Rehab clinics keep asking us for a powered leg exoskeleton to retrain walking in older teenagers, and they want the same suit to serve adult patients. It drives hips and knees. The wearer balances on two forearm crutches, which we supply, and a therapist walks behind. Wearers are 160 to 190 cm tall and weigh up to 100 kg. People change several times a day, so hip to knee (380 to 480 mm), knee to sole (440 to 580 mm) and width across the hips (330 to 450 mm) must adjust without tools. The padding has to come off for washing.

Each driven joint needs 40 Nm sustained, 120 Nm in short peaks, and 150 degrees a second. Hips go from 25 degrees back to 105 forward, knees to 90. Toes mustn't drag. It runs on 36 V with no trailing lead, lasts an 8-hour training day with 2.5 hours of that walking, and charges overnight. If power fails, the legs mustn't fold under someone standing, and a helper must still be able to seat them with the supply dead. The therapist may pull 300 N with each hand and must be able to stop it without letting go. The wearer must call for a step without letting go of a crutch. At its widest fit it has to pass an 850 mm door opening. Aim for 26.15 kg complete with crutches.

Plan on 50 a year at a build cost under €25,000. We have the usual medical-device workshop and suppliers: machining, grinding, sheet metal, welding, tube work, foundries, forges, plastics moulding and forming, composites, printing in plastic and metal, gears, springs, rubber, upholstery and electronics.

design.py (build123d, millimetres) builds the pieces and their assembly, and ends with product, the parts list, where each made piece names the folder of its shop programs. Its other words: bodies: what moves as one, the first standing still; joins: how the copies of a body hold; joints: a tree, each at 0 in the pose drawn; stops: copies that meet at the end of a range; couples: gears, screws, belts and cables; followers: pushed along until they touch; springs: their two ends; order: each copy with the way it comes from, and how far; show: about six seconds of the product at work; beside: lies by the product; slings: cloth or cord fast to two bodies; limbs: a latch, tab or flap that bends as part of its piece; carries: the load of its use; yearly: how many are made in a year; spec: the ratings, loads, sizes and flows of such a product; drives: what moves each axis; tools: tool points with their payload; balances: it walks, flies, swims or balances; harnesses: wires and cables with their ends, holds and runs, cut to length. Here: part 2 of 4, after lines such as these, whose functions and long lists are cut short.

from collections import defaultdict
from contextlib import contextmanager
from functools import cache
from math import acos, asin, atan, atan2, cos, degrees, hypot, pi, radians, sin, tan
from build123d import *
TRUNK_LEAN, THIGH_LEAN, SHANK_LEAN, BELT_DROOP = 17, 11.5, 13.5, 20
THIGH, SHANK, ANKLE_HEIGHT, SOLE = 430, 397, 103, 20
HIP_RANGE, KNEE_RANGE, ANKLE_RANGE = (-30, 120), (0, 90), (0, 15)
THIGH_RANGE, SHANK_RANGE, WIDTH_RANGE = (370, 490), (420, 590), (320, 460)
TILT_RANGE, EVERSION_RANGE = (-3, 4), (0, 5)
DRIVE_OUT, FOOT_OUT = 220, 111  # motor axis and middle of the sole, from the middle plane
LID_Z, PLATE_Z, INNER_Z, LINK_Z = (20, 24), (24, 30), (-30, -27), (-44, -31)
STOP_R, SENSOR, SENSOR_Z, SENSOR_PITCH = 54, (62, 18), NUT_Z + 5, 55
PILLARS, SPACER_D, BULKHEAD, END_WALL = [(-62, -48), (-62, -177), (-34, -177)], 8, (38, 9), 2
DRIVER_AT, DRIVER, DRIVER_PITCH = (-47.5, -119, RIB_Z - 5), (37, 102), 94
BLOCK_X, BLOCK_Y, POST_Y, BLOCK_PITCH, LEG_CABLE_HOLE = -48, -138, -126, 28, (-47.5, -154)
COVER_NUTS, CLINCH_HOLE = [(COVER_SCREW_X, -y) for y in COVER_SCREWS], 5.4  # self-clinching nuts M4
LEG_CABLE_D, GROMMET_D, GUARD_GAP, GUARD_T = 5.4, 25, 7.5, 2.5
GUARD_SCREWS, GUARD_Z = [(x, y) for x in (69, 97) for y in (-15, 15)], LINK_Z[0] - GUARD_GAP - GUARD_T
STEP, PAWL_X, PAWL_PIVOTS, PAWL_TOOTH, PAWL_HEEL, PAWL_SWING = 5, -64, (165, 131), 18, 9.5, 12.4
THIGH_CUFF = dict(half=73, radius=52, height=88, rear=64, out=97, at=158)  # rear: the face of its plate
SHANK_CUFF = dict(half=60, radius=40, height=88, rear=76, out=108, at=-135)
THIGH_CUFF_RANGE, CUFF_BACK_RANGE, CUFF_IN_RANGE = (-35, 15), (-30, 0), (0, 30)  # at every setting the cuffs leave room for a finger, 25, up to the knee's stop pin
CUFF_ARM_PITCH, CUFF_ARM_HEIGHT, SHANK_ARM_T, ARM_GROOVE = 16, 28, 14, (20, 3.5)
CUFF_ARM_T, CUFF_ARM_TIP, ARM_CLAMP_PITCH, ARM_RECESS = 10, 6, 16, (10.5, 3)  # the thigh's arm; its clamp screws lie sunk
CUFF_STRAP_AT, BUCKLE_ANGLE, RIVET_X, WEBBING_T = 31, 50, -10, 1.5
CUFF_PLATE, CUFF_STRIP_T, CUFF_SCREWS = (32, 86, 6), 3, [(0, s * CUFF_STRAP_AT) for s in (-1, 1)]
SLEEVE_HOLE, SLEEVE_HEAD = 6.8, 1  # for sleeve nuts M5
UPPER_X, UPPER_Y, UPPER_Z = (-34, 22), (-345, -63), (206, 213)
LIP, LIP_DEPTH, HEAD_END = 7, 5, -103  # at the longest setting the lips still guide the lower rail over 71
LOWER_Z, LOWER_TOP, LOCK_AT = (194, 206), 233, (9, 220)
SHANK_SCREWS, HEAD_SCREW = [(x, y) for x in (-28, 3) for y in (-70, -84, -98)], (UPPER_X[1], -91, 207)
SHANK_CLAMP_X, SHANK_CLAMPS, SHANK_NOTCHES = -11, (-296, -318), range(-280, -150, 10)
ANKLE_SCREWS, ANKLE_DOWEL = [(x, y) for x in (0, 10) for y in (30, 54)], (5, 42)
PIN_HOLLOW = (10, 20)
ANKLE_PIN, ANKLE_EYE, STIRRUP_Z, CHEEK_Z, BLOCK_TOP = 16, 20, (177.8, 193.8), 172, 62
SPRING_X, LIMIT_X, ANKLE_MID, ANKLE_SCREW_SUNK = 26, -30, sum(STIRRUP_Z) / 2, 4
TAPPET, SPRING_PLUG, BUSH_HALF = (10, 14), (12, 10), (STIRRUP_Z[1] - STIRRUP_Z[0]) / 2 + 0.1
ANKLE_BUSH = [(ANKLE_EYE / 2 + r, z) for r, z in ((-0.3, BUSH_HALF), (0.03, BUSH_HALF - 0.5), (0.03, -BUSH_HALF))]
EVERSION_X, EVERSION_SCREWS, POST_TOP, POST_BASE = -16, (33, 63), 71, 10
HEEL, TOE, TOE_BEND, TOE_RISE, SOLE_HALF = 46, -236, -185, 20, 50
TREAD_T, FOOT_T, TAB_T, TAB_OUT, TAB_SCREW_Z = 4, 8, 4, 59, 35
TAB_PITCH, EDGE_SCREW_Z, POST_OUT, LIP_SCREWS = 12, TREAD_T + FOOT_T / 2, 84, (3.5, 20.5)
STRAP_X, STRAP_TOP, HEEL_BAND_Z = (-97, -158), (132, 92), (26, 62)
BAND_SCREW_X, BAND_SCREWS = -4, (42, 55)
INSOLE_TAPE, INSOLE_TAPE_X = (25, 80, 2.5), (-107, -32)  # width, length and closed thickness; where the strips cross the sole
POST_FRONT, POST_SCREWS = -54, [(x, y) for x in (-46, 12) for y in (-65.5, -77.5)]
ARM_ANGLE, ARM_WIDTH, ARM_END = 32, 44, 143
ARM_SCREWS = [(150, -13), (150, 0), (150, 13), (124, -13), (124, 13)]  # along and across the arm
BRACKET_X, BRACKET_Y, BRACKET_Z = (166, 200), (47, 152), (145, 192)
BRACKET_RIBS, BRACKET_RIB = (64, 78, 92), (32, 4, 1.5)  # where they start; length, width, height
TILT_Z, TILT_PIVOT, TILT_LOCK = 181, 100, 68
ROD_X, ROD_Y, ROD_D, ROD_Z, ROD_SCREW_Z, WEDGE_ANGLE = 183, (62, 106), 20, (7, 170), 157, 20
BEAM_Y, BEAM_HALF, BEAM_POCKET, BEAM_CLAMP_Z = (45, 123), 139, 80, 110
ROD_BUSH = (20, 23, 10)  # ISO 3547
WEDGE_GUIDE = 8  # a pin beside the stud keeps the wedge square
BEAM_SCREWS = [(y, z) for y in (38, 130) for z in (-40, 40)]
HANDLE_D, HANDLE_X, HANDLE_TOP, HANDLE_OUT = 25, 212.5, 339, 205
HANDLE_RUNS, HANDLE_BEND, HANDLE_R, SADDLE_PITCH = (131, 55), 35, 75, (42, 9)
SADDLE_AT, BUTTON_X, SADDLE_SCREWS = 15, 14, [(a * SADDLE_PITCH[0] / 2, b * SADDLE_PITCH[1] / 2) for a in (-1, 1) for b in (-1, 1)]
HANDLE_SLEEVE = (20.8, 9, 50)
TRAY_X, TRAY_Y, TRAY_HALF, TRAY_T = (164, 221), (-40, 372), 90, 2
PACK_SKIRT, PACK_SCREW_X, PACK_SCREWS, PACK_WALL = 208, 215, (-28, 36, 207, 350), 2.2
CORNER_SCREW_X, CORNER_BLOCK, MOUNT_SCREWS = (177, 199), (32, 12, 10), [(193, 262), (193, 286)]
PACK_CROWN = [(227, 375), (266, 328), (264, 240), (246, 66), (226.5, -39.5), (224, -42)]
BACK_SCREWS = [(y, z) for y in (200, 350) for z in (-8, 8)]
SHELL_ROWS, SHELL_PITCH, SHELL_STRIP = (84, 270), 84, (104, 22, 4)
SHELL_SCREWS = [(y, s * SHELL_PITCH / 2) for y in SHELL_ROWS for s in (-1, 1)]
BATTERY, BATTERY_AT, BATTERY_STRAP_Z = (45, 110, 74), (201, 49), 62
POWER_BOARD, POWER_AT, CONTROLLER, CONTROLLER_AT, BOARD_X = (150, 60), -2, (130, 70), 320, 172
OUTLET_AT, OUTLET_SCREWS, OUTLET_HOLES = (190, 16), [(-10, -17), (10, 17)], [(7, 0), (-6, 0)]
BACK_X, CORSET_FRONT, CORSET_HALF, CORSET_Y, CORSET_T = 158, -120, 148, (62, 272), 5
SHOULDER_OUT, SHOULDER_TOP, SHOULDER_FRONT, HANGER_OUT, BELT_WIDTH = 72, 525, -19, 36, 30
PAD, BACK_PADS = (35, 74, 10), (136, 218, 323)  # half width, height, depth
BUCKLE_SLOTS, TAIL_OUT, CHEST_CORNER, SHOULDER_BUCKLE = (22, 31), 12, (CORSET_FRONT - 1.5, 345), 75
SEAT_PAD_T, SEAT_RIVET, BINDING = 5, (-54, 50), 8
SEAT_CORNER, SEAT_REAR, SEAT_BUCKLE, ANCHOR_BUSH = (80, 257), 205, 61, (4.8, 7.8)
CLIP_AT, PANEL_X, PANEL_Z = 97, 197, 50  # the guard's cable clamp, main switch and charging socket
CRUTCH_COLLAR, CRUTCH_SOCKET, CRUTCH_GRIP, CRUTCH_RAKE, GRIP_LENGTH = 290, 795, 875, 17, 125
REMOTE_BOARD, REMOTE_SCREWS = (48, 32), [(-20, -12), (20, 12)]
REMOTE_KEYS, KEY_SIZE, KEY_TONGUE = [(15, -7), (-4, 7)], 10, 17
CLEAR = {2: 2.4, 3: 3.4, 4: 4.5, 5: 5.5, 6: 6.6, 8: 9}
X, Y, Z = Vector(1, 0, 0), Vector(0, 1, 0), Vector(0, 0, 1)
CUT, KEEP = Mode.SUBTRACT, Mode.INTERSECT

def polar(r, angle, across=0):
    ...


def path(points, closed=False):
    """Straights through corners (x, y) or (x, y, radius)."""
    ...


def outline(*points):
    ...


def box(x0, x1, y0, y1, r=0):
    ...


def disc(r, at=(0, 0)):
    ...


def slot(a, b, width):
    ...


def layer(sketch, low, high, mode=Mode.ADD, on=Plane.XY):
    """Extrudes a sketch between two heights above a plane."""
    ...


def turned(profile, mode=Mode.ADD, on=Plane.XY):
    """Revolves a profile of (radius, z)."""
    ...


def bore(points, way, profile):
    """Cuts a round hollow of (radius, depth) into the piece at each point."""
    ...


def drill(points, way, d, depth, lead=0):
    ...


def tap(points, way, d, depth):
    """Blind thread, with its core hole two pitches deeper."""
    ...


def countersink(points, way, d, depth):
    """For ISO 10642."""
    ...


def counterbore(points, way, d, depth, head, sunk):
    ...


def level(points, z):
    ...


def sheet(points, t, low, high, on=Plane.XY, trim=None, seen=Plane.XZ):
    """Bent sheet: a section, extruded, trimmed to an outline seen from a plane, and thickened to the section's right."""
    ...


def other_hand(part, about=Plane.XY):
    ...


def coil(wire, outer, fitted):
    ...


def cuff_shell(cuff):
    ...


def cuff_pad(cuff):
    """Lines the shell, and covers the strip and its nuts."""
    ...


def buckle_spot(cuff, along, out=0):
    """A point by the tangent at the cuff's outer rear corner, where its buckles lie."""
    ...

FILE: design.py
def cuff_strap(cuff):
    """One length from its buckle, under the plate, round the limb and through the buckle; the tail lies back on it, on hook tape.

    Let out until 50 is left to grip, the cuffs go round a thigh of 590 and a calf of 470.
    """
    a, r = cuff["half"], cuff["radius"]
    eye = [(*buckle_spot(cuff, along, out), 3) for along, out in ((18, 9.2), (5.2, 9.2), (5.2, 0))]  # round the buckle's middle bar, and stitched to itself
    start = [buckle_spot(cuff, 18, 1.7), *eye, (*buckle_spot(cuff, r * tan(radians(BUCKLE_ANGLE) / 2)), 15)]
    through = [(*buckle_spot(cuff, -r * tan(radians(90 - BUCKLE_ANGLE) / 2)), r), (*buckle_spot(cuff, 5), 3), (*buckle_spot(cuff, 5, 9.2), 3), (*buckle_spot(cuff, -14, 9.2), 8)]
    over = a + 2 * WEBBING_T + 0.1
    tail = [(a - r - 6, -over, 10), (-over, -over, over - a + r), (-over, 0)]
    with BuildPart() as strap:
        sheet([*start, (a, a, r), (-a, a, r), (-a, -a, r), *through, *tail], WEBBING_T, -12.5, 12.5)
        drill([(a, 0, 0)], X, SLEEVE_HOLE, WEBBING_T)
    return strap.part


def make_thigh_cuff_shell():
    return cuff_shell(THIGH_CUFF)


def make_shank_cuff_shell():
    return cuff_shell(SHANK_CUFF)


def make_thigh_cuff_pad():
    return cuff_pad(THIGH_CUFF)


def make_shank_cuff_pad():
    return cuff_pad(SHANK_CUFF)


def make_thigh_cuff_strap():
    return cuff_strap(THIGH_CUFF)


def make_shank_cuff_strap():  # a long tail is buttoned over the rivet's head
    half = SHANK_CUFF["half"]
    with BuildPart() as strap:
        add(cuff_strap(SHANK_CUFF))
        drill([(RIVET_X, -half, 0)], -Y, 4, WEBBING_T)
        layer(slot((RIVET_X - 5, 0), (RIVET_X + 15, 0), 4), half + WEBBING_T + 0.05, half + 5, CUT, Plane.XZ)
    return strap.part


def cuff_bar(t):
    width, length, _ = CUFF_PLATE
    layer(box(-width / 2, width / 2, -length / 2, length / 2, 10), 0, t)
    drill(level(CUFF_SCREWS, 0), Z, SLEEVE_HOLE, t)


def make_cuff_plate():
    with BuildPart() as plate:
        cuff_bar(CUFF_PLATE[2])
        drill([(s * CUFF_ARM_PITCH / 2, 0, 0) for s in (-1, 1)], Z, 5, CUFF_PLATE[2])
    return plate.part


def make_cuff_strip():  # lies inside both straps' loops and passes their pull to the plate's screws, so that the shell carries none
    with BuildPart() as strip:
        cuff_bar(CUFF_STRIP_T)
        layer(box(-10, 10, -18, 18, 5), 0, CUFF_STRIP_T, CUT)
    return strip.part


def make_cuff_block():  # the arm runs between its two rows of screws; the far row goes through the bulkhead to the outer plate
    tail, track, half = BLOCK_Y - PILLARS[1][1], BLOCK_Y + THIGH_CUFF["at"], CUFF_ARM_HEIGHT / 2 + 0.2
    with BuildPart() as block:
        layer(box(-21, 21, -6, tail + 6, 3), 0, 10)
        layer(box(-30, 30, track - half, track + half), 8, 10, CUT)
        for y, sunk in ((0, 6.2), (tail, 3.5)):
            counterbore([(s * BLOCK_PITCH / 2, y, 10) for s in (-1, 1)], -Z, 4, 10, 7.5, sunk)
        drill([(s * ARM_CLAMP_PITCH / 2, track, 8) for s in (-1, 1)], -Z, 5, 8)
    return block.part


def make_thigh_cuff_arm():
    """Full thickness where the cuff's whole moment bends it, and thinner toward the plate."""
    out, seat, middle, half = DRIVE_OUT + INNER_Z[0] - 8, THIGH_CUFF["rear"] + CUFF_PLATE[2], THIGH_CUFF["out"], CUFF_PLATE[0] / 2
    ends = [(BLOCK_X - s * (ARM_CLAMP_PITCH / 2 - 0.2) - n, 0) for s, n in zip((-1, 1), THIGH_CUFF_RANGE)]
    front, inside, rear, tip = ends[1][0] - 13, out - CUFF_ARM_T, seat + CUFF_ARM_T, seat + CUFF_ARM_TIP
    with BuildPart() as arm:
        layer(outline((front, out, 1), (rear, out, 40), (rear, middle + 38, 30), (tip, middle + half + 2, 30), (tip, middle - half, 2), (seat, middle - half), (seat, inside, 40 - CUFF_ARM_T), (front, inside, 4)),
              -CUFF_ARM_HEIGHT / 2, CUFF_ARM_HEIGHT / 2, on=Plane.XZ)
        layer(slot(*ends, CLEAR[5]), inside, out, CUT)
        layer(slot(*ends, ARM_RECESS[0]), inside, inside + ARM_RECESS[1], CUT)
        drill([(seat, 0, middle + s * CUFF_ARM_PITCH / 2) for s in (-1, 1)], X, CLEAR[5], CUFF_ARM_TIP)
    return arm.part


def shank_arm_line(inset=0):
    """The outer face of the shank's cuff arm, seen from above: Y outward."""
    out, rear = UPPER_Z[1] + SHANK_ARM_T - inset, SHANK_CUFF["rear"] + CUFF_PLATE[2] + SHANK_ARM_T - inset
    return [(-34, out), (rear, out, 44 - inset), (rear, SHANK_CUFF["out"] - 46)]


def make_shank_cuff_arm():
    half, middle, out, seat = CUFF_ARM_HEIGHT / 2, SHANK_CUFF["out"], UPPER_Z[1], SHANK_CUFF["rear"] + CUFF_PLATE[2]
    with BuildPart() as arm:
        layer(outline(*shank_arm_line(), *shank_arm_line(SHANK_ARM_T)[::-1]), -half, half)
        layer(outline(*shank_arm_line(-1), *shank_arm_line(ARM_GROOVE[1])[::-1]), -ARM_GROOVE[0] / 2, ARM_GROOVE[0] / 2, CUT)
        layer(slot((-14 - CUFF_BACK_RANGE[1], 0), (2 - CUFF_BACK_RANGE[0], 0), 5.2), -out - SHANK_ARM_T, -out + 1, CUT, Plane.XZ)
        layer(slot((middle - CUFF_ARM_PITCH / 2 - CUFF_IN_RANGE[1], 0), (middle + CUFF_ARM_PITCH / 2, 0), 5.2), seat, seat + SHANK_ARM_T, CUT, Plane.YZ)
    return arm.part


# ---------------------------------------------------------------- shank and ankle
SHANK_TRAVEL = [n - (SHANK + ANKLE_HEIGHT - SOLE) for n in SHANK_RANGE]


@cache
def make_left_upper_rail():
    (front, rear), (end, head), (low, top) = UPPER_X, UPPER_Y, UPPER_Z
    eyes, seat = (-110, -172), DRIVE_OUT + LINK_Z[1]
    lugs = [p for y in eyes for p in ((front, y + 6, 3.5), (front - 15, y + 6, 5.9), (front - 15, y - 6, 5.9), (front, y - 6, 3.5))]
    with BuildPart() as rail:
        layer(outline((front, head, 3), *lugs, (front, end, 3), (rear, end, 3), (rear, head, 3)), low, top)
        layer(box(front, rear, end, head, 3) - box(front + LIP, rear - LIP, -400, HEAD_END, 3.2), low - LIP_DEPTH, low)
        layer(box(front, rear, -200, head, 3) & box(-50, 50, HEAD_END, 0), seat, low)
        layer(box(-21, -4, -99, -69, 5.5) + box(10, 30, -120, -50), seat, low - LIP_DEPTH, CUT)
        layer(box(-23, 1, -266, -148, 8.5), low, low + 3, CUT)
        layer(Sketch() + [disc(2, (rear + 0.8, y)) for y in SHANK_NOTCHES], low - LIP_DEPTH, top, CUT)  # the length is read by them
        layer(slot((SHANK_CLAMP_X, -214), (SHANK_CLAMP_X, -277), 6.6), low, top, CUT)
        drill(level(SHANK_SCREWS, top), -Z, CLEAR[5], 30)
        tap([HEAD_SCREW], -X, 6, 11)
        drill([(front - 9, y, top) for y in eyes], -Z, 5.5, 8)
        drill([(SHANK_CLAMP_X, y, top) for y in SHANK_CLAMPS], -Z, 6.2, 8)
        drill([(x, SHANK_CUFF["at"], top) for x in (-14, 2)], -Z, 5, 8)
        drill([(LOCK_AT[0], LOCK_AT[1] - SHANK - n, top) for n in range(SHANK_TRAVEL[0], SHANK_TRAVEL[1] + 1, STEP)], -Z, 3.2, 8)
    return rail.part


def make_right_upper_rail():
    return other_hand(make_left_upper_rail())


@cache
def make_left_lower_rail():
    front, rear, (low, top) = UPPER_X[0] + LIP + 0.08, UPPER_X[1] - LIP - 0.08, LOWER_Z
    ends = [(SHANK_CLAMP_X, SHANK + SHANK_CLAMPS[1] + SHANK_TRAVEL[0]), (SHANK_CLAMP_X, SHANK + SHANK_CLAMPS[0] + SHANK_TRAVEL[1])]
    with BuildPart() as rail:
        layer(outline((front, LOWER_TOP, 3), (front, 14, 20), (-4, -30, 14), (rear, -14, 14), (rear, LOWER_TOP, 3)), low, top)
        layer(slot(*ends, 6.2), low, top, CUT)
        layer(slot(*ends, 12), low, low + 7, CUT)
        layer(slot((4.5, 76), (4.5, 200), 13), low, low + 9.5, CUT)
        drill([(0, 0, low)], Z, ANKLE_PIN, 7, lead=0.5)
        countersink([(0, 0, top)], -Z, 5, 12)
        tap(level(ANKLE_SCREWS, low), Z, 4, 8.5)
        drill([(*ANKLE_DOWEL, low)], Z, 6, 5.6)
        drill([(*LOCK_AT, low)], Z, 6, 12)
    return rail.part


def make_right_lower_rail():
    return other_hand(make_left_lower_rail())


def make_clamp_nut():
    half = (SHANK_CLAMPS[0] - SHANK_CLAMPS[1]) / 2
    with BuildPart() as nut:
        layer(slot((0, -half), (0, half), 11.4), -3, 3)
        drill([(0, s * half, 3) for s in (-1, 1)], -Z, 6, 6)
    return nut.part


@cache
def make_left_ankle_block():
    top, floor = LOWER_Z[0], STIRRUP_Z[0] - 0.2
    with BuildPart() as block:
        layer(outline((-23, BLOCK_TOP, 3), (-23, 26, 5.5), (-38, 26, 3), (-38, 0, 3), (-4, -27, 14), (35, -4, 6), (35, BLOCK_TOP, 3)), CHEEK_Z, top)
        layer(box(16, 35, 0, BLOCK_TOP, 3), top, top + 3)
        layer(outline((-40, 2), (-19, 2), (-19, 21, 12), (19, 21, 12), (19, 0), (50, 0), (50, -40), (-40, -40)), floor, top + 3, CUT)
        layer(box(-18, -6, 28, 56, 5.5), CHEEK_Z + 2, top, CUT)
        drill([(0, 0, CHEEK_Z)], Z, ANKLE_PIN, 6, lead=0.5)
        counterbore(level(ANKLE_SCREWS, CHEEK_Z), Z, 4, top - CHEEK_Z, 7.5, ANKLE_SCREW_SUNK)
        drill([(SPRING_X, BLOCK_TOP, ANKLE_MID)], -Y, TAPPET[0] + 0.2, BLOCK_TOP)
        drill([(SPRING_X, BLOCK_TOP, ANKLE_MID)], -Y, SPRING_PLUG[0], SPRING_PLUG[1] + 4)
        drill([(*ANKLE_DOWEL, top)], -Z, 6, 5.6)
        bore([(LIMIT_X, BLOCK_TOP, ANKLE_MID)], -Y, [(5.25, 0), (5.25, BLOCK_TOP - 20), (5, BLOCK_TOP - 20), (5, BLOCK_TOP - 2)])
    return block.part


def make_right_ankle_block():
    return other_hand(make_left_ankle_block())


def make_stirrup():
    """From the ankle down to the heel post; its two horns meet the spring and the limit screw. It is deep at the upper screw, where the forefoot's moment enters."""
    half, horn = (STIRRUP_Z[1] - STIRRUP_Z[0]) / 2, 180 + ANKLE_RANGE[1]
    foot, mouths = 24 - ANKLE_HEIGHT, [(EVERSION_X, z - ANKLE_HEIGHT, 0) for z in EVERSION_SCREWS]
    with BuildPart() as stirrup:
        layer(outline((31, 0, 1), (15, 0, 3.2), (15, 15, 13), (-15, 15, 13), (*polar(15 / cos(radians(ANKLE_RANGE[1])), horn), 3.2), (*polar(37, horn), 1), (-50, -32, 30), (-54, foot, 8),
                      (EVERSION_X, foot, 1), (EVERSION_X, -28, 8), (12, -15, 20), (31, -9, 3)), -half, half)
        layer(slot((-44, -58), (-45, -69), 6.6), -half, half, CUT)
        drill([(0, 0, half)], -Z, ANKLE_EYE, 2 * half, lead=0.5)
        tap(mouths, -X, 8, 18)
        drill(mouths, -X, 8.2, 4)  # the threads begin below the face that is in tension
    return stirrup.part


TAPPET_OUT = (SPRING_X - TAPPET[0] / 2 + 0.5) * tan(radians(SHANK_LEAN))
ANKLE_SPRING = (1.6, 9.8, BLOCK_TOP - SPRING_PLUG[1] - TAPPET[1] + TAPPET_OUT)  # 88 to 124 N, and 580 to 820 MPa, over the ankle's range


def make_ankle_spring():
    return coil(*ANKLE_SPRING)


def make_ankle_bush():
    with BuildPart() as bush:
        turned([(ANKLE_PIN / 2, BUSH_HALF), *ANKLE_BUSH, (ANKLE_PIN / 2, -BUSH_HALF)])
    return bush.part


def ankle_pin_profile():
    """The pin bottoms in the rail with its head 0.2 off the cheek, so that its screw can't pinch the clevis."""
    r, head, end = ANKLE_PIN / 2 - 0.04, ANKLE_PIN / 2 + 1.5, LOWER_Z[0] + 7.2 - CHEEK_Z
    return [(r - 0.7, end), (r, end - 0.7), (r, 0), (head, 0), (head, -1.5), (head - 0.5, -2)]


def make_ankle_pin():
    end = ankle_pin_profile()[0][1]
    with BuildPart() as pin:
        turned([(0, end), *ankle_pin_profile(), (0, -2)])
        tap([(0, 0, end)], -Z, 5, 10)
        drill([(0, 0, -2)], Z, *PIN_HOLLOW)
    return pin.part


# ---------------------------------------------------------------- foot
def sole_section(z):
    """A layer's top face, turned up at the toes."""
    r, half = 84 - z, radians(TOE_RISE / 2)
    corner = TOE_BEND - r * tan(half)
    return [(corner - polar(80, TOE_RISE)[0], z + polar(80, TOE_RISE)[1]), (corner, z, r), (HEEL + 10, z)]


def sole_outline(half, short=0):
    return outline((HEEL - short, -half, 30), (HEEL - short, half, 30), (TOE + short, half, 34), (TOE + short, -half, 34))


def make_tread():
    with BuildPart() as tread:
        sheet(sole_section(TREAD_T), TREAD_T, -70, 70, Plane.XZ, sole_outline(SOLE_HALF + 7), Plane.XY)
    return tread.part


def make_insole():
    with BuildPart() as insole:
        sheet(sole_section(SOLE), SOLE - TREAD_T - FOOT_T, -70, 70, Plane.XZ, sole_outline(SOLE_HALF - 2, 4), Plane.XY)
        (width, length, t), low = INSOLE_TAPE, TREAD_T + FOOT_T
        recess = box(-width / 2 - 1, width / 2 + 1, -length / 2 - 1, length / 2 + 1)
        layer(Sketch() + [Pos(x, 0) * recess for x in INSOLE_TAPE_X], low - 1, low + t, CUT)
    return insole.part


def make_insole_tape():
    """A hook and a loop strip, drawn closed; they part in the middle when the insole is peeled off for washing."""
    width, length, t = INSOLE_TAPE
    with BuildPart() as tape:
        layer(box(-width / 2, width / 2, -length / 2, length / 2), 0, t)
    return tape.part


STRAP_TABS = [(x, s) for x in STRAP_X for s in (-1, 1)] + [(BAND_SCREW_X, 1)]
# Tapped holes in the left plate's edge: place, way along Y and thread
EDGE_HOLES = [((x + n * TAB_PITCH / 2, s * (TAB_OUT - TAB_T)), -s, 3) for x, s in STRAP_TABS for n in (-1, 1)] + [((x, -POST_OUT), 1, 4) for x in LIP_SCREWS]
EDGE_THREAD = 10.5


def foot_blank():
    """Carries the wearer's whole weight on the ball of the foot; the seat of the heel post is blended far forward."""
    half, ear, rear, toe = SOLE_HALF - 2, TAB_OUT - TAB_T, HEEL - 2, TOE + 2
    edge = lambda x, s: [(x + s * 18, s * half, 6), (x + s * 13, s * ear, 3), (x - s * 13, s * ear, 3), (x - s * 18, s * half, 6)]
    shape = outline((rear, half, 24), *edge(BAND_SCREW_X, 1), *edge(STRAP_X[0], 1), *edge(STRAP_X[1], 1), (toe, half, 34), (toe, -half, 34), *edge(STRAP_X[1], -1), *edge(STRAP_X[0], -1)[:2],
                    (-72, -ear, 22), (POST_FRONT - 2, -POST_OUT, 4), (26, -POST_OUT, 2), (26, -48, 15), (rear, -30, 20))
    window = lambda y, end: outline((-114, y - 6, 5), (-114, y + 6, 5), (-165, y + 10), (end, y + 10, 8), (end, y - 10, 8), (-165, y - 10))  # wider as the moment falls
    slots = [window(y, end) for y, end in ((-26, -216), (0, -224), (26, -216))] + [slot((-16, y), (end, y), 18) for y, end in ((2, 24), (27, 20))] + [slot((-94, 27), (-46, 27), 14)]
    with BuildPart() as blank:
        sheet(sole_section(TREAD_T + FOOT_T), FOOT_T, -90, 90, Plane.XZ, shape - slots, Plane.XY)
        countersink(level(POST_SCREWS, TREAD_T), Z, 5, FOOT_T)
    return blank.part


@cache
def make_left_foot_plate():
    with BuildPart() as plate:
        add(foot_blank())
        for at, way, d in EDGE_HOLES:
            tap([(*at, EDGE_SCREW_Z)], Y * way, d, EDGE_THREAD)
    return plate.part


def make_right_foot_plate():
    return other_hand(make_left_foot_plate(), Plane.XZ)


def make_strap_tab():
    with BuildPart() as tab:
        layer(outline((-11, TREAD_T, 1), (11, TREAD_T, 1), (11, TAB_SCREW_Z + 9, 8), (-11, TAB_SCREW_Z + 9, 8)), 0, TAB_T)
        drill([(s * TAB_PITCH / 2, EDGE_SCREW_Z, 0) for s in (-1, 1)], Z, CLEAR[3], TAB_T)
        drill([(0, TAB_SCREW_Z, 0)], Z, 4, TAB_T)
    return tab.part


@cache
def make_left_heel_post():
    low, wall, middle = TREAD_T + FOOT_T, -TAB_OUT - 2, FOOT_OUT - ANKLE_MID
    pivot, lock = EVERSION_SCREWS
    with BuildPart() as post:
        layer(box(POST_FRONT, 25, TREAD_T, POST_TOP, 2), -wall, POST_OUT + 3, on=Plane.XZ)
        layer(box(-70, 40, 0, low), 0, POST_OUT, CUT, Plane.XZ)
        layer(box(-70, EVERSION_X, low + POST_BASE, 80, 3.2), 0, 100, CUT, Plane.XZ)
        layer(box(EVERSION_X + 9, 40, low + 12, 80) + box(EVERSION_X + 9, EVERSION_X + 15, low + 9, 80, 2.8), 6 - wall, 100, CUT, Plane.XZ)
        drill(level(POST_SCREWS[:2], low), Z, 5, POST_BASE)
        tap(level(POST_SCREWS[2:], low), Z, 5, 7.5)
        drill([(x, -POST_OUT, EDGE_SCREW_Z) for x in LIP_SCREWS], -Y, CLEAR[4], 3)
        drill([(EVERSION_X, middle, pivot)], X, 8.4, 9)
        swing = polar(lock - pivot, 90 + EVERSION_RANGE[1])
        layer(slot((middle, lock), (middle + swing[0], pivot + swing[1]), 8.1), EVERSION_X, EVERSION_X + 9, CUT, Plane.YZ)
        drill([(6, wall, z) for z in BAND_SCREWS], -Y, SLEEVE_HOLE, 6)
    return post.part


def make_right_heel_post():
    return other_hand(make_left_heel_post(), Plane.XZ)


@cache
def make_left_heel_band():
    with BuildPart() as band:
        sheet([(EVERSION_X, -TAB_OUT), (HEEL, -TAB_OUT, 30), (HEEL, TAB_OUT, 30), (EVERSION_X, TAB_OUT)], 2, *HEEL_BAND_Z)
        drill([(6, -TAB_OUT, z) for z in BAND_SCREWS], -Y, SLEEVE_HOLE, 2)
        drill([(BAND_SCREW_X, TAB_OUT, TAB_SCREW_Z)], Y, CLEAR[4], 2)
    return band.part


def make_right_heel_band():
    return other_hand(make_left_heel_band(), Plane.XZ)


def strap_arch(top, inset, start):
    a, r = TAB_OUT - inset, 42 - inset
    return [(a, start), (a, top - inset, r), (-a, top - inset, r), (-a, start)]


def foot_strap(top):
    """From the outer tab over the foot; it carries the ratchet."""
    with BuildPart() as strap:
        sheet([(12, top), *strap_arch(top, 0, 20)[2:]], 2, -20, 20, Plane.YZ, box(-11, 11, TAB_SCREW_Z - 10, 200, 8))
        drill([(0, -70, TAB_SCREW_Z)], Y, CLEAR[4], 20)
        drill([(0, 0, top)], Z, CLEAR[4], 2)
    return strap.part


def make_ladder_strap(top):
    with BuildPart() as strap:
        sheet([*strap_arch(top + 6.2, 0, 20)[:2], (-26, top + 6.2)], 2, -20, 20, Plane.YZ, box(-11, 11, TAB_SCREW_Z - 10, 200, 8))
        drill([(0, 70, TAB_SCREW_Z)], -Y, CLEAR[4], 20)
    return strap.part


def foot_pad(top):
    with BuildPart() as pad:
        sheet(strap_arch(top, 4, max(top - 70, 45)), 4, -21, 21, Plane.YZ)
        drill([(0, 0, top)], -Z, 9, 4)
    return pad.part


def make_instep_strap():
    return foot_strap(STRAP_TOP[0])


def make_toe_strap():
    return foot_strap(STRAP_TOP[1])


def make_instep_pad():
    return foot_pad(STRAP_TOP[0])


def make_toe_pad():
    return foot_pad(STRAP_TOP[1])


# ---------------------------------------------------------------- pelvis and handles
def handle_line():
    """The handle's centre line, as (up, outward), from its top."""
    lead = HANDLE_R * tan(radians(HANDLE_BEND / 2))
    corner = HANDLE_TOP - HANDLE_RUNS[0] - lead
    down, inward = polar(HANDLE_RUNS[1] + lead, HANDLE_BEND)
    return [(HANDLE_TOP, HANDLE_OUT), (corner, HANDLE_OUT, HANDLE_R), (corner - down, HANDLE_OUT - inward)]


def saddle_spot(across=0, along=0):
    up, out = polar(SADDLE_AT + along, HANDLE_BEND, across)
    return handle_line()[-1][0] + up, handle_line()[-1][1] + out


@cache
def make_left_arm_head():
    face, half, seat = BRACKET_X[0], ARM_WIDTH / 2, DRIVE_OUT + LINK_Z[1]
    with BuildPart() as head:
        layer(outline((*polar(114, ARM_ANGLE, half), 6), (*polar(114, ARM_ANGLE, -half), 6), (*polar(140, ARM_ANGLE, -half), 12), (face, 55, 2), (face, 130, 3)), 171, seat + 8)
        layer(box(0, ARM_END, 0, 200), 170, seat, CUT)
        layer(box(ARM_END + 4, face - 4, 76.5, 91.5, 6.2), 170, seat + 4, CUT)
        drill(level([polar(r, ARM_ANGLE, across) for r, across in ARM_SCREWS], seat), Z, CLEAR[6], 8)
        tap([(face, y, TILT_Z) for y in (TILT_PIVOT, TILT_LOCK)], -X, 8, 16)
    return head.part


def make_right_arm_head():
    return other_hand(make_left_arm_head())


@cache
def make_left_hip_bracket():
    front, rear = BRACKET_X
    swing = [polar(TILT_PIVOT - TILT_LOCK, 180 - a) for a in TILT_RANGE]
    with BuildPart() as bracket:
        layer(outline((BRACKET_Y[0], BRACKET_Z[0], 2), (BRACKET_Y[1], BRACKET_Z[0], 4), (BRACKET_Y[1], 162, 12), (130, BRACKET_Z[1], 12), (BRACKET_Y[0], BRACKET_Z[1], 14)), front, rear, on=Plane.YZ)
        (run, rise), (width, proud) = polar(BRACKET_RIB[0], ARM_ANGLE), BRACKET_RIB[1:]
        layer(Sketch() + [slot((ROD_X - run / 2, y), (ROD_X + run / 2, y + rise), width) for y in BRACKET_RIBS], BRACKET_Z[1], BRACKET_Z[1] + proud)
        layer(outline((120, 149, 5.5), (148, 149, 5.5), (148, 161, 8), (120, 199, 5.5)), front, rear - 14, CUT, Plane.YZ)
        layer(box(76, 92, 149, 173, 5.5), front, rear - 4, CUT, Plane.YZ)
        counterbore([(rear, y, ROD_SCREW_Z) for y in ROD_Y], -X, 5, 12, 10.5, 3.2)
        drill([(front, y, ROD_SCREW_Z) for y in ROD_Y], X, 5, 12)
        drill([(ROD_X, y, BRACKET_Z[0]) for y in ROD_Y], Z, ROD_D, ROD_Z[1] - BRACKET_Z[0], lead=0.5)
        bore([(rear, TILT_PIVOT, TILT_Z)], -X, [(7, 0), (7, 8), (4.2, 8), (4.2, 34)])
        layer(slot(*[(TILT_PIVOT + y, TILT_Z + z) for y, z in swing], 8.1), front, rear, CUT, Plane.YZ)
        layer(slot(*[(TILT_PIVOT + y, TILT_Z + z) for y, z in swing], 14), rear - 18, rear, CUT, Plane.YZ)
        tap([(rear, *saddle_spot(*p)) for p in SADDLE_SCREWS], -X, 4, 9.5)
        drill([(rear, *saddle_spot())], -X, 5, 9.6)
    return bracket.part


def make_right_hip_bracket():
    return other_hand(make_left_hip_bracket())


WIDTH_TRAVEL = [n / 2 - DRIVE_OUT - GUARD_Z for n in WIDTH_RANGE]
ROD_STOP_Z = BEAM_POCKET - WIDTH_TRAVEL[1] - 3.5


def rod_profile():
    r = ROD_D / 2 - 0.025
    return [(r - 0.5, ROD_Z[0]), (r, ROD_Z[0] + 0.5), (r, ROD_Z[1] - 0.5), (r - 0.5, ROD_Z[1])]


def make_width_rod():
    with BuildPart() as rod:
        turned([(7.5, ROD_Z[0]), *rod_profile(), (7.5, ROD_Z[1])])
        drill([(-11, 0, ROD_STOP_Z)], X, 4, 22)
        drill([(-11, 0, ROD_SCREW_Z)], X, 5.2, 22)
    return rod.part


def make_width_wedge():  # the cam draws it rearward between both rods
    half = lambda x: (ROD_Y[1] - ROD_Y[0]) / 2 - rod_profile()[1][0] / cos(radians(WEDGE_ANGLE)) - x * tan(radians(WEDGE_ANGLE))
    with BuildPart() as wedge:
        layer(outline((-5.5, -half(-5.5), 0.5), (4, -half(4), 1), (4, half(4), 1), (-5.5, half(-5.5), 0.5)), -12, 12)
        drill([(4, 0, 0)], -X, 6, 10)
        drill([(4, 0, WEDGE_GUIDE)], -X, 3.2, 10)
    return wedge.part


def make_pelvis_beam():
    front, rear, middle = BRACKET_X[0], BRACKET_X[1] - 2, sum(ROD_Y) / 2
    with BuildPart() as beam:
        layer(box(*BEAM_Y, -BEAM_HALF, BEAM_HALF, 2), front, rear, on=Plane.YZ)
        layer(box(31, 137, -58, 58), front, front + 8, on=Plane.YZ)
        for y in ((0, BEAM_Y[0]), (BEAM_Y[1], 170)):
            layer(Sketch() + [box(*y, z - 32, z + 32, 9) for z in (-80, 0, 80)], front, rear, CUT, Plane.YZ)
        layer(box(BEAM_Y[0] + 3, BEAM_Y[1] - 3, -BEAM_POCKET, BEAM_POCKET, 3.2), front + 3, rear, CUT, Plane.YZ)
        for s in (-1, 1):
            drill([(ROD_X, y, s * BEAM_HALF) for y in ROD_Y], Z * -s, ROD_BUSH[1], BEAM_HALF - BEAM_POCKET + 1, lead=0.5)
            layer(Pos(middle, s * BEAM_CLAMP_Z) * box(-15, 15, -16, 16, 3.2), front, ROD_X + 6.5, CUT, Plane.YZ)  # room for the clamp's wedge
            drill([(rear, middle, s * BEAM_CLAMP_Z)], -X, CLEAR[6], 16)
            drill([(rear, middle, s * (BEAM_CLAMP_Z + WEDGE_GUIDE))], -X, 3, 16)
        drill([(front, y, z) for y, z in BEAM_SCREWS], X, 6, 8)
    return beam.part


def handle_sweep(line, outer, inner):
    route = Plane.YZ * path(line)
    sweep(Plane(route @ 0, z_dir=route % 0) * (disc(outer) - disc(inner)), route)
    return route


def make_handle():
    with BuildPart() as handle:
        handle_sweep(handle_line(), HANDLE_D / 2, HANDLE_D / 2 - 2)
        drill([(-20, *saddle_spot())], X, 5.2, 40)
        drill([(0, HANDLE_TOP - n, HANDLE_OUT) for n in (8, 20)], Z, CLEAR[3], 20)
    return handle.part


def make_handle_sleeve():  # keeps the saddle from crushing the tube; pin and screw end in its wall, clear of the button's lead
    d, hole, length = HANDLE_SLEEVE
    with BuildPart() as sleeve:
        turned([(hole / 2, 0), (d / 2, 0), (d / 2, length - 1), (d / 2 - 1, length), (hole / 2 + 4, length), (hole / 2, length - 4)])
        drill([(-d / 2, 0, SADDLE_AT)], X, 5.2, d / 2)
        drill([(d / 2, 0, SADDLE_AT)], -X, 5, d / 2)
    return sleeve.part


def make_handle_grip():
    top, corner, _ = handle_line()
    down, inward = polar(HANDLE_R * tan(radians(HANDLE_BEND / 2)) + 4, HANDLE_BEND)
    with BuildPart() as grip:
        route = handle_sweep([(top[0] - 26, top[1]), corner, (corner[0] - down, corner[1] - inward)], 18.5, HANDLE_D / 2)
        for i in range(1, 10):
            turned([(17, 0), (19.5, -2), (19.5, 2)], CUT, Plane(route @ (i / 10), z_dir=route % (i / 10)))
    return grip.part


def make_handle_saddle():
    """Z along the handle, X away from the bracket."""
    r = HANDLE_D / 2
    with BuildPart() as saddle:
        layer(outline((0.5 - r, -27, 1), (0, -27, 2), (0, -14.6, 2.8), (r + 3, -14.6, 10), (r + 3, 14.6, 10), (0, 14.6, 2.8), (0, 27, 2), (0.5 - r, 27, 1)) - slot((-30, 0), (0, 0), HANDLE_D), -11, 11)
        drill([(20, 0, 0)], -X, CLEAR[5], 40)
        drill([(20, *p) for p in SADDLE_SCREWS], -X, CLEAR[4], 40)
    return saddle.part


def make_button_head():
    """Z up the handle from its end; the button looks rearward."""
    with BuildPart() as head:
        turned([(0, -26), (9.6, -26), (10.3, -25), (10.3, 0), (13, 0), (13, 12), (0, 12)])
        turned([(0, -24), (15, -24, 5), (15, BUTTON_X, 0.8), (0, BUTTON_X)], on=Plane((0, 0, 17), z_dir=X))
        drill([(BUTTON_X, 0, 17)], -X, 16.4, 5)
        drill([(-24, 0, 17)], X, 24, BUTTON_X + 19, lead=0.5)
        bore([(0, 0, -26)], Z, [(2.6, 0), (1.6, 1), (1.6, 5), (2.4, 7), (2.4, 22), (6, 28), (6, 40)])  # grips the button's lead
        drill([(0, -12, -n) for n in (8, 20)], Y, 2.3, 24)
    return head.part

# ---------------------------------------------------------------- backpack
TRAY_SIDE_NUTS = [(PACK_SCREW_X, y) for y in PACK_SCREWS] + [(OUTLET_AT[0] + x, OUTLET_AT[1] + y) for x, y in OUTLET_SCREWS] + MOUNT_SCREWS
TRAY_CORNERS = [(sum(CORNER_SCREW_X) / 2, y - s * (TRAY_T + CORNER_BLOCK[1] / 2), TRAY_HALF - TRAY_T - CORNER_BLOCK[2] / 2) for s, y in zip((-1, 1), TRAY_Y)]
TRAY_FLOOR_NUTS = [(BATTERY_AT[0] + s * 68, BATTERY_STRAP_Z) for s in (-1, 1)] + [(-16, HANGER_OUT)]


def board_holes(size):
    return [(x * (size[0] / 2 - 5), y * (size[1] / 2 - 5)) for x in (-1, 1) for y in (-1, 1)]


def make_pack_tray():
    (front, rim), (low, top), t = TRAY_X, TRAY_Y, TRAY_T
    floor, side = front + t, TRAY_HALF - t
    with BuildPart() as tray:
        sheet([(rim, side), (floor, side, t), (floor, -side, t), (rim, -side)], t, 3 * t - top, -low - 3 * t, Plane.XZ)
        sheet([(rim, top - t), (floor, top - t, t), (floor, low + t, t), (rim, low + t)], t, 2 * t - side, side - 2 * t)
        for z in (-TRAY_HALF, side):
            layer(box(floor + 2 * t, rim, low + 3, top - 3), z, z + t)
        for y in (low, top - t):
            layer(box(floor + 2 * t, rim, y, y + t), 1 - side, side - 1)
        for s in (-1, 1):
            layer(box(front, rim + 1, BEAM_Y[0] - 1, BEAM_Y[1] + 1), *sorted((s * (side - 5), s * 100)), CUT)
        layer(Pos(*OUTLET_AT) * box(-11, 11, -8, 8, 4), -100, 100, CUT)
        drill(level(TRAY_SIDE_NUTS, -100), Z, CLINCH_HOLE, 200)
        drill([(x, y, -100) for x in CORNER_SCREW_X for _, y, _ in TRAY_CORNERS], Z, CLEAR[3], 200)
        for (x, _, z), y, way in zip(TRAY_CORNERS, TRAY_Y, (Y, -Y)):
            countersink([(x, y, s * z) for s in (-1, 1)], way, 3, t)
        drill([(front, y, z) for y, z in BEAM_SCREWS], X, CLEAR[6], t)
        drill([(front, y, z) for y, z in BACK_SCREWS], X, CLEAR[4], t)
        drill([(front, y, s * z) for s in (-1, 1) for y, z in TRAY_FLOOR_NUTS], X, CLINCH_HOLE, t)
        drill([(front, at + y, z) for size, at in ((POWER_BOARD, POWER_AT), (CONTROLLER, CONTROLLER_AT)) for z, y in board_holes(size)], X, 4.2, t)
        layer(box(PANEL_X - 6.45, PANEL_X + 6.45, PANEL_Z - 9.6, PANEL_Z + 9.6), -low - t, -low, CUT, Plane.XZ)
        drill([(PANEL_X, low, -PANEL_Z)], Y, 8.2, t)
    return tray.part


def make_beam_filler():
    """Straddles the beam and grips the edges of the tray's cut-out, which it closes up to the rim. Y from the beam's middle."""
    floor, rim, back, half = TRAY_X[0] + TRAY_T, TRAY_X[1], BRACKET_X[1] - 2, (BEAM_Y[1] - BEAM_Y[0]) / 2
    inside = TRAY_HALF - TRAY_T - 0.2
    flange = outline((floor, inside - 6), (floor + 3, inside - 6), (floor + 9, inside - 2), (rim, inside - 2), (rim, inside), (floor + 2, inside), (floor, inside - 2))
    with BuildPart() as filler:
        layer(flange, -half - 4.5, half + 4.5, on=Plane.XZ)
        layer(box(back, rim, -half - 0.8, half + 0.8), inside, TRAY_HALF - 0.2)
        layer(box(back, PACK_SKIRT - 0.5, -half - 0.8, half + 0.8), inside, TRAY_HALF + 0.2)
        layer(box(back, PACK_SKIRT - 0.5, -half - 4, half + 4, 1), TRAY_HALF + 0.2, TRAY_HALF + 2)
        layer(box(0, back, -half - 0.2, half + 0.2), 0, TRAY_HALF, CUT)
    return filler.part


def make_corner_block():  # ties the tray's sides to its ends
    length, width, depth = CORNER_BLOCK
    with BuildPart() as block:
        layer(box(-length / 2, length / 2, -width / 2, width / 2, 1), -depth / 2, depth / 2)
        drill([(x - TRAY_CORNERS[0][0], 0, depth / 2) for x in CORNER_SCREW_X], -Z, 3, depth)
        drill([(0, width / 2, 0)], -Y, 3, width)
    return block.part


def pack_facets():
    """The cover's outer planes, each by a point and its outward normal."""
    (low, top), rim, draft = TRAY_Y, TRAY_X[1], tan(radians(3))
    edge = PACK_WALL + 0.1
    through = lambda a, b, c: (Vector(a), (Vector(b) - Vector(a)).cross(Vector(c) - Vector(a)).normalized())
    skirt = [(X * rim + way * (size + edge), (X * draft + way).normalized()) for way, size in ((Y, top), (-Y, -low), (Z, TRAY_HALF), (-Z, TRAY_HALF))]
    half = [through((223, -40, 91), (242, 70, 72), (227, 170, 92)), through((227, 170, 92), (234, 280, 80), (224, 376, 91)),
            through((242, 70, 72), (268, 322, 26), (234, 280, 80))]
    whole = [through((*a, 0), (*a, 1), (*b, 0)) for a, b in zip(PACK_CROWN, PACK_CROWN[1:])]
    return skirt, whole + half + [(Vector(p.X, p.Y, -p.Z), Vector(n.X, n.Y, -n.Z)) for p, n in half]


def pack_body(inset, start):
    with BuildPart() as body:
        layer(box(start, 300, -80, 420), -130, 130)
        skirt, facets = pack_facets()
        for point, normal in skirt:
            split(bisect_by=Plane(point - normal * inset, z_dir=normal), keep=Keep.BOTTOM)
        fillet([e for e in body.edges() if e.bounding_box().size.X > 1], 6 - inset)
        for point, normal in facets:
            split(bisect_by=Plane(point - normal * inset, z_dir=normal), keep=Keep.BOTTOM)
    return body.part


def make_pack_cover():
    with BuildPart() as cover:
        add(pack_body(0, PACK_SKIRT))
        add(pack_body(PACK_WALL, PACK_SKIRT - 1), mode=CUT)
        drill([(PACK_SCREW_X, y, -110) for y in PACK_SCREWS], Z, CLEAR[4], 220)
    return cover.part


def make_battery_strap():
    half, top = BATTERY[1] / 2 + 0.3, BATTERY[0] + 2
    with BuildPart() as strap:
        sheet([(0, -half - 19), (0, -half, 4), (top, -half, 2), (top, half, 2), (0, half, 4), (0, half + 19)], 2, -12, 12)
        drill([(0, s * 68, 0) for s in (-1, 1)], X, CLEAR[4], 2)
    return strap.part


def make_battery_pad():  # adhesive on both faces, squeezed to 2 under the strap
    with BuildPart() as pad:
        layer(box(-12, 12, -50, 50, 2), 0, 3)
    return pad.part


def make_cable_outlet():
    """Both cables are pressed in from the side, with their plugs on; its bores grip them."""
    with BuildPart() as outlet:
        layer(box(-16, 16, -23, 23, 6), -2.5, 2.5)
        drill(level(OUTLET_SCREWS, 3), -Z, CLEAR[4], 6)
        for (x, y), d in zip(OUTLET_HOLES, (LEG_CABLE_D, 3.2)):
            layer(disc(d / 2, (x, y)) + slot((x, y), (4 * x, y), 0.7 * d), -3, 3, CUT)
    return outlet.part


def bare_board(size, holes, d, r=2):
    with BuildPart() as board:
        layer(box(-size[0] / 2, size[0] / 2, -size[1] / 2, size[1] / 2, r), 0, 1.6)
        drill(level(holes, 0), Z, d, 2)
    return board.part


def make_power_board():
    return bare_board(POWER_BOARD, board_holes(POWER_BOARD), 3.2)


def make_controller_board():
    return bare_board(CONTROLLER, board_holes(CONTROLLER), 3.2)


def make_driver_board():
    return bare_board(DRIVER, [(0, s * DRIVER_PITCH / 2) for s in (-1, 1)], 3.2)


def make_sensor_board():
    return bare_board(SENSOR, [(s * SENSOR_PITCH / 2, 0) for s in (-1, 1)], 2.2, 8.5)


def make_remote_board():
    return bare_board(REMOTE_BOARD, REMOTE_SCREWS, 2.2)


# ---------------------------------------------------------------- corset and belts
def make_back_frame():
    with BuildPart() as frame:
        layer(outline((-52, 28, 8), (52, 28, 8), (52, 285, 30), (22, 400, 14), (-22, 400, 14), (-52, 285, 30)), 0, 6)
        layer(box(-28, 28, 46, 122, 12) + box(-26, 26, 140, 186, 12) + outline((-30, 214, 10), (30, 214, 10), (30, 285, 20), (16, 336, 8), (-16, 336, 8), (-30, 285, 20)), 0, 6, CUT)
        layer(box(-14, 14, 362, 390, 8), 0, 6, CUT)
        countersink([(z, y, 0) for y, z in BEAM_SCREWS], Z, 6, 6)
        drill([(z, y, 0) for y, z in BACK_SCREWS], Z, 4, 6)
        drill([(z, y, 0) for y, z in SHELL_SCREWS], Z, 5, 6)
    return frame.part


def waist(out=0, front=12):
    """The corset's outer face seen from below, moved outward by so much."""
    rear, ahead, half = BACK_X - 3 + out, CORSET_FRONT - out, CORSET_HALF + out
    return [(ahead, -front), (ahead, -half, 95 + out), (rear, -half, 85 + out), (rear, half, 85 + out), (ahead, half, 95 + out), (ahead, front)]


def make_lumbar_shell():
    wing = outline((170, 60), (62, 60, 12), (30, 100, 20), (100, 215, 40), (135, 300, 15), (170, 300))
    with BuildPart() as shell:
        sheet(waist(), 3, -400, 0, Plane.XZ, wing, Plane.XY)
        drill([(BACK_X - 3, y, z) for y, z in SHELL_SCREWS], X, CLEAR[5], 3)
        layer(box(SHELL_ROWS[0] + 24, SHELL_ROWS[1] - 24, -30, 30, 15), 0, BACK_X + 1, CUT, Plane.YZ)  # airs the back, where the frame carries
    return shell.part


def make_shell_strip():  # clamps the shell to the back frame; with four screws out, the whole harness comes off for washing
    length, width, t = SHELL_STRIP
    with BuildPart() as strip:
        layer(box(-length / 2, length / 2, -width / 2, width / 2, 8), 0, t)
        countersink([(s * SHELL_PITCH / 2, 0, t) for s in (-1, 1)], -Z, 5, t)
    return strip.part


def corset_outline():
    low, top = CORSET_Y
    return outline((170, low), (0, low, 100), (-130, low + 30), (-130, top - 10), (-20, top, 100), (95, top + 20, 40), (135, 368, 15), (170, 368))


def make_corset():
    with BuildPart() as corset:
        sheet(waist(-CORSET_T), CORSET_T, -400, 0, Plane.XZ, corset_outline(), Plane.XY)
        window = box(-SHELL_STRIP[1] / 2 - 1, SHELL_STRIP[1] / 2 + 1, -SHELL_STRIP[0] / 2 - 1, SHELL_STRIP[0] / 2 + 1, 9)
        layer(Sketch() + [Pos(y, 0) * window for y in SHELL_ROWS], 0, BACK_X, CUT, Plane.YZ)
    return corset.part


def make_corset_binding():
    """Edges the corset under the arm, from the bolster to the chest strap."""
    tape = (corset_outline() - Pos(0, -5) * corset_outline()) & box(-22, 68, 200, 400)
    with BuildPart() as binding:
        layer(tape, -0.5, 0.5)
    return binding.part


@cache
def make_left_bolster():
    """Pads the upper edge of the shell's wing."""
    with BuildPart() as bolster:
        sheet([(BACK_X - 3, 10), waist()[3], (0, CORSET_HALF)], 3, -400, 0, Plane.XZ, outline((58, 232, 3), (93, 215, 3), (128, 304, 10), (140, 308, 4), (140, 364, 2), (134, 362, 2), (98, 290, 60)), Plane.XY)
    return bolster.part


def make_right_bolster():
    return other_hand(make_left_bolster())


def make_side_strap():
    """Draws the bolster back to the shell."""
    with BuildPart() as strap:
        sheet([(BACK_X, 54), waist(3)[3], (66, CORSET_HALF + 3)], 1.5, -12.5, 12.5, Plane.XZ)
    return strap.part


def belt_end():
    """Round the corset's front and through the buckle; the tail that runs back is pulled tight or let out."""
    bar, ahead, r = BUCKLE_SLOTS[0] - 1, CORSET_FRONT - TAIL_OUT, 95 + TAIL_OUT
    corner, (x, z) = CORSET_HALF - 95 + r * tan(pi / 6), polar(r * tan(pi / 6) + 20, 30)
    return [waist()[4], (CORSET_FRONT, bar, 3.5), (ahead, bar, 3.5), (ahead, corner, r), (ahead + x, corner + z)]


@cache
def make_left_chest_strap():
    """Runs from a wing of the lumbar shell round the chest to the buckle, with a branch down to the hip."""
    run = outline((-140, 222), (-40, 226), (22, 106), (40, 134), (-8, 226), (72, 186), (89, 214), (-15, 266), (-140, 257))
    with BuildPart() as strap:
        sheet([(BACK_X - 3, 10), waist()[3], *belt_end()], 1.5, -400, 0, Plane.XZ, run, Plane.XY)
    return strap.part


def make_right_chest_strap():
    return other_hand(make_left_chest_strap())


def make_waist_strap():
    with BuildPart() as strap:
        sheet([(0, CORSET_HALF), *belt_end()], 1.5, -19, 19, Plane.XZ)
    return strap.part


def make_pad_foam():  # three behind the back, one before the belly
    half, height, depth = PAD
    with BuildPart() as foam:
        layer(box(-half, half, -height / 2 + 3, height / 2 - 3, 5), 0, depth)
    return foam.part


def make_pad_cover():
    half, height, depth = PAD
    with BuildPart() as cover:
        sheet([(half + 17, 0), (half + 6, 0, 3), (half + 2, depth, 3), (-half - 2, depth, 3), (-half - 6, 0, 3), (-half - 17, 0)], 1, -height / 2, height / 2, Plane.XZ)
    return cover.part


CHEST_SLANT = degrees(atan2(SHOULDER_TOP - CHEST_CORNER[1], SHOULDER_FRONT - CHEST_CORNER[0]))


def chest_spot(along, out=0):
    """A point by the shoulder strap's run up the chest."""
    x, y = polar(along, CHEST_SLANT, out)
    return CHEST_CORNER[0] + x, CHEST_CORNER[1] + y


def make_shoulder_strap():
    rear, sunk = BACK_X - 3, 3.5
    with BuildPart() as strap:
        sheet([(rear, 320), (rear, 385, 60), (78, SHOULDER_TOP, 60), (SHOULDER_FRONT + sunk / sin(radians(CHEST_SLANT)), SHOULDER_TOP, 70), chest_spot(SHOULDER_BUCKLE + 15, -sunk)], 5, -25, 25)
    return strap.part


def make_shoulder_tab():  # takes the shoulder strap in or lets it out by 120
    (x, y), bar, out = CHEST_CORNER, SHOULDER_BUCKLE - BUCKLE_SLOTS[0] + 1, TAIL_OUT
    tail = [(x - out, 265), (x - out, y + out * tan(radians(90 - CHEST_SLANT) / 2), 120 + out), (*chest_spot(bar, out), 3.5)]
    with BuildPart() as tab:
        sheet([*tail, (*chest_spot(bar), 3.5), (x, y, 120), (x, 228)], 1.5, -19, 19)
    return tab.part


def make_strap_loop():
    with BuildPart() as loop:
        sheet([(34, 0), (16, 0, 5), (16, 26, 14), (-16, 26, 14), (-16, 0, 5), (-34, 0)], 1.5, -12.5, 12.5)
    return loop.part


def seat_line():
    """The outer face of the seat pad, in the plane of the belt."""
    return [(SEAT_CORNER[0], -SEAT_CORNER[1]), (SEAT_REAR, -85, 90), (SEAT_REAR, 85, 90), SEAT_CORNER]


def seat_outline(inset=0):
    """Seen from the side, where the pad's slanting ends look shorter."""
    top, low, back = 42 - inset, inset - 70, 0.6 * inset
    return outline((230 + inset, top), (165 + back, top, 35 - inset), (146 + back, 0, 50), (156 + back, low, 30 - inset), (230 + inset, low))


def make_seat_pad():
    with BuildPart() as pad:
        sheet(seat_line()[::-1], SEAT_PAD_T, -60, 100, Plane.XZ, seat_outline(), Plane.XY)
        drill([(SEAT_REAR, SEAT_RIVET[0], s * SEAT_RIVET[1]) for s in (-1, 1)], -X, 4, SEAT_PAD_T)
    return pad.part


def make_seat_binding(upper):
    """Edges the pad from one buckle strap to the other."""
    half = box(0, 240, *sorted(n if upper else -n for n in (BELT_WIDTH / 2 + 1, 100)))
    with BuildPart() as binding:
        sheet(seat_line(), 1, -60, 100, Plane.XZ, (seat_outline() - seat_outline(BINDING)) & half, Plane.XY)
    return binding.part


SEAT_SLANT = degrees(atan2(85 - SEAT_CORNER[1], SEAT_REAR - SEAT_CORNER[0]))


def seat_spot(along, out=0):
    """A point by the slanting run of the seat belt, from its buckle."""
    x, z = polar(SEAT_BUCKLE + along, SEAT_SLANT, out)
    return SEAT_CORNER[0] + x, SEAT_CORNER[1] + z


def make_buckle_strap():
    eye = [(*seat_spot(along, out), r) for along, out, r in ((7.8, 0, 3.2), (7.8, 9.2, 3.2), (24, 9.2, 8), (35, 3.6, 8))]
    with BuildPart() as strap:
        sheet([seat_spot(121), *eye, seat_spot(54, 3.6)], 1.5, -BELT_WIDTH / 2, BELT_WIDTH / 2, Plane.XZ)
    return strap.part


def make_seat_strap():
    out = SEAT_CORNER[1]
    tail = [seat_spot(34, 36), (*seat_spot(-4.2, 8), 3), (*seat_spot(-4.2), 3)]
    eye = [(17.5, out, 1.5), (17.5, out - 4.6, 1.5), (31, out - 4.6, 4), (42, out - 0.7, 10), (58, out - 0.7)]
    with BuildPart() as strap:
        sheet([*tail, (*SEAT_CORNER, 30), *eye], 1.5, -BELT_WIDTH / 2, BELT_WIDTH / 2, Plane.XZ)
    return strap.part


def make_seat_hanger():
    turn = -TRUNK_LEAN - BELT_DROOP
    with BuildPart() as hanger:
        sheet([(TRAY_X[0], -4), (TRAY_X[0], -48, 6), (*polar(SEAT_REAR - 5, turn, 56), 6), polar(SEAT_REAR - 5, turn, 10)], 1.5, -12.5, 12.5)
        drill([(TRAY_X[0], -16, 0)], -X, CLEAR[4], 2)
    return hanger.part


def make_belt_anchor():
    with BuildPart() as anchor:
        layer(outline((-16, -13, 10), (30, -24, 5), (30, 24, 5), (-16, 13, 10)) - slot((17, -15), (17, 15), 4), -1, 1)
        drill([(0, 0, 1)], -Z, 9.6, 2)
    return anchor.part


def anchor_bush_profile():
    collar, end = ANCHOR_BUSH
    return [(4.25, end), (4.5, end - 0.25), (4.5, collar), (9, collar), (9, 0)]


def make_anchor_bush():
    with BuildPart() as bush:
        turned([(3.1, ANCHOR_BUSH[1]), *anchor_bush_profile(), (3.1, 0)])
    return bush.part


# ---------------------------------------------------------------- crutches and remote
def make_crutch_head():
    arm = Plane.XY.offset(CRUTCH_GRIP).rotated((0, CRUTCH_RAKE, 0))
    side = Plane(arm.origin, x_dir=arm.x_dir, z_dir=-Y)
    trough = lambda rear, w, front=-120: outline((front, -w), (rear, -w, w - 1), (rear, w, w - 1), (front, w))
    with BuildPart() as head:
        loft([arm.offset(h) * trough(rear, w) for h, rear, w in ((120, 9, 36), (226, 19, 48))])
        loft([arm.offset(h) * trough(rear - 5, w - 5, -130) for h, rear, w in ((120, 9, 36), (226, 19, 48))], mode=CUT)
        layer(outline((30, 121), (-6, 121), (-18, 146, 30), (-88, 165, 30), (-88, 225, 30), (30, 225)) - disc(10.5, (-64, 198)), -60, 60, KEEP, side)
        loft([arm.offset(h) * box(a, b, -w, w, r) for h, a, b, w, r in ((-4, -14, 14, 14, 11), (70, -11, 12, 14, 9), (128, -4, 13, 17, 6), (200, 12.5, 18, 9, 2))])
        turned([(0, CRUTCH_SOCKET), (14, CRUTCH_SOCKET), (16.5, CRUTCH_GRIP - 12), (16.5, CRUTCH_GRIP + 14, 10), (0, CRUTCH_GRIP + 14)])
        turned([(0, 0), (12, 0), (13, 25, 40), (17, 65, 150), (14, GRIP_LENGTH - 16), (14, GRIP_LENGTH, 3), (0, GRIP_LENGTH)], on=Plane((0, 0, CRUTCH_GRIP - 5), z_dir=-X))
        drill([(0, 0, CRUTCH_SOCKET)], Z, 22, 55)
    return head.part


def make_crutch_tube():
    with BuildPart() as tube:
        layer(disc(11) - disc(9.6), CRUTCH_COLLAR, CRUTCH_SOCKET + 55)
        drill([(0, 0, CRUTCH_COLLAR + 40 + 25 * i) for i in range(10)], X, 6.5, 12)
    return tube.part


def make_crutch_leg():
    with BuildPart() as leg:
        layer(disc(9.5) - disc(8.2), 14, CRUTCH_COLLAR + 170)
        turned([(0, 8.5), (3.1, 8.5), (3.1, 13, 2), (0, 13)], on=Plane((0, 0, CRUTCH_COLLAR + 140), z_dir=X))
    return leg.part


def make_crutch_collar():
    with BuildPart() as collar:
        turned([(9.5, -10), (12, -10), (13.5, -4), (13.5, 12, 1), (11, 12), (11, 0), (9.5, 0)], on=Plane.XY.offset(CRUTCH_COLLAR))
    return collar.part


def make_crutch_tip():
    with BuildPart() as tip:
        turned([(0, 0), (22, 0, 3), (22, 9, 3), (16.5, 26, 30), (15, 50, 3), (9.5, 50), (9.5, 14), (0, 14)])
    return tip.part


def make_remote_case():
    """X toward the grip, from the board's middle."""
    with BuildPart() as case:
        layer(box(-27, 42, -19, 19, 4), -18, 16)
        layer(box(-24.5, 24.5, -16.5, 16.5, 2), -15.5, 16, CUT)
        layer(Sketch() + [disc(3, p) for p in REMOTE_SCREWS], -16, 8)
        drill(level(REMOTE_SCREWS, 8), -Z, 1.7, 9)
        drill([(42, 0, -1)], -X, 28.1, 14, lead=0.5)
    return case.part


def make_remote_lid():
    with BuildPart() as lid:
        layer(box(-27, 42, -19, 19, 4), 16, 18)
        chamfer(lid.faces().sort_by(Axis.Z)[-1].edges(), 1)
        layer(Sketch() + [disc(2.6, p) for p in REMOTE_SCREWS], 9.6, 16)
        drill(level(REMOTE_SCREWS, 18), -Z, 2.5, 9)
        half = KEY_SIZE / 2
        for (x, y), corner in zip(REMOTE_KEYS, (half - 0.5, 1)):  # on springy tongues: a round key for the step, a square one for the mode
            layer(box(x - KEY_TONGUE, x + half + 0.8, y - half - 0.8, y + half + 0.8) - box(x - 30, x + half, y - half, y + half, corner), 16, 18, CUT)
            layer(box(x - half, x + half, y - half, y + half, corner), 18, 19.5)
            layer(disc(1.5, (x, y)), 14.9, 16)
        layer(slot((-6, 0), (17, 0), 2), 18, 20.5)  # a ridge parts them under the thumb
    return lid.part
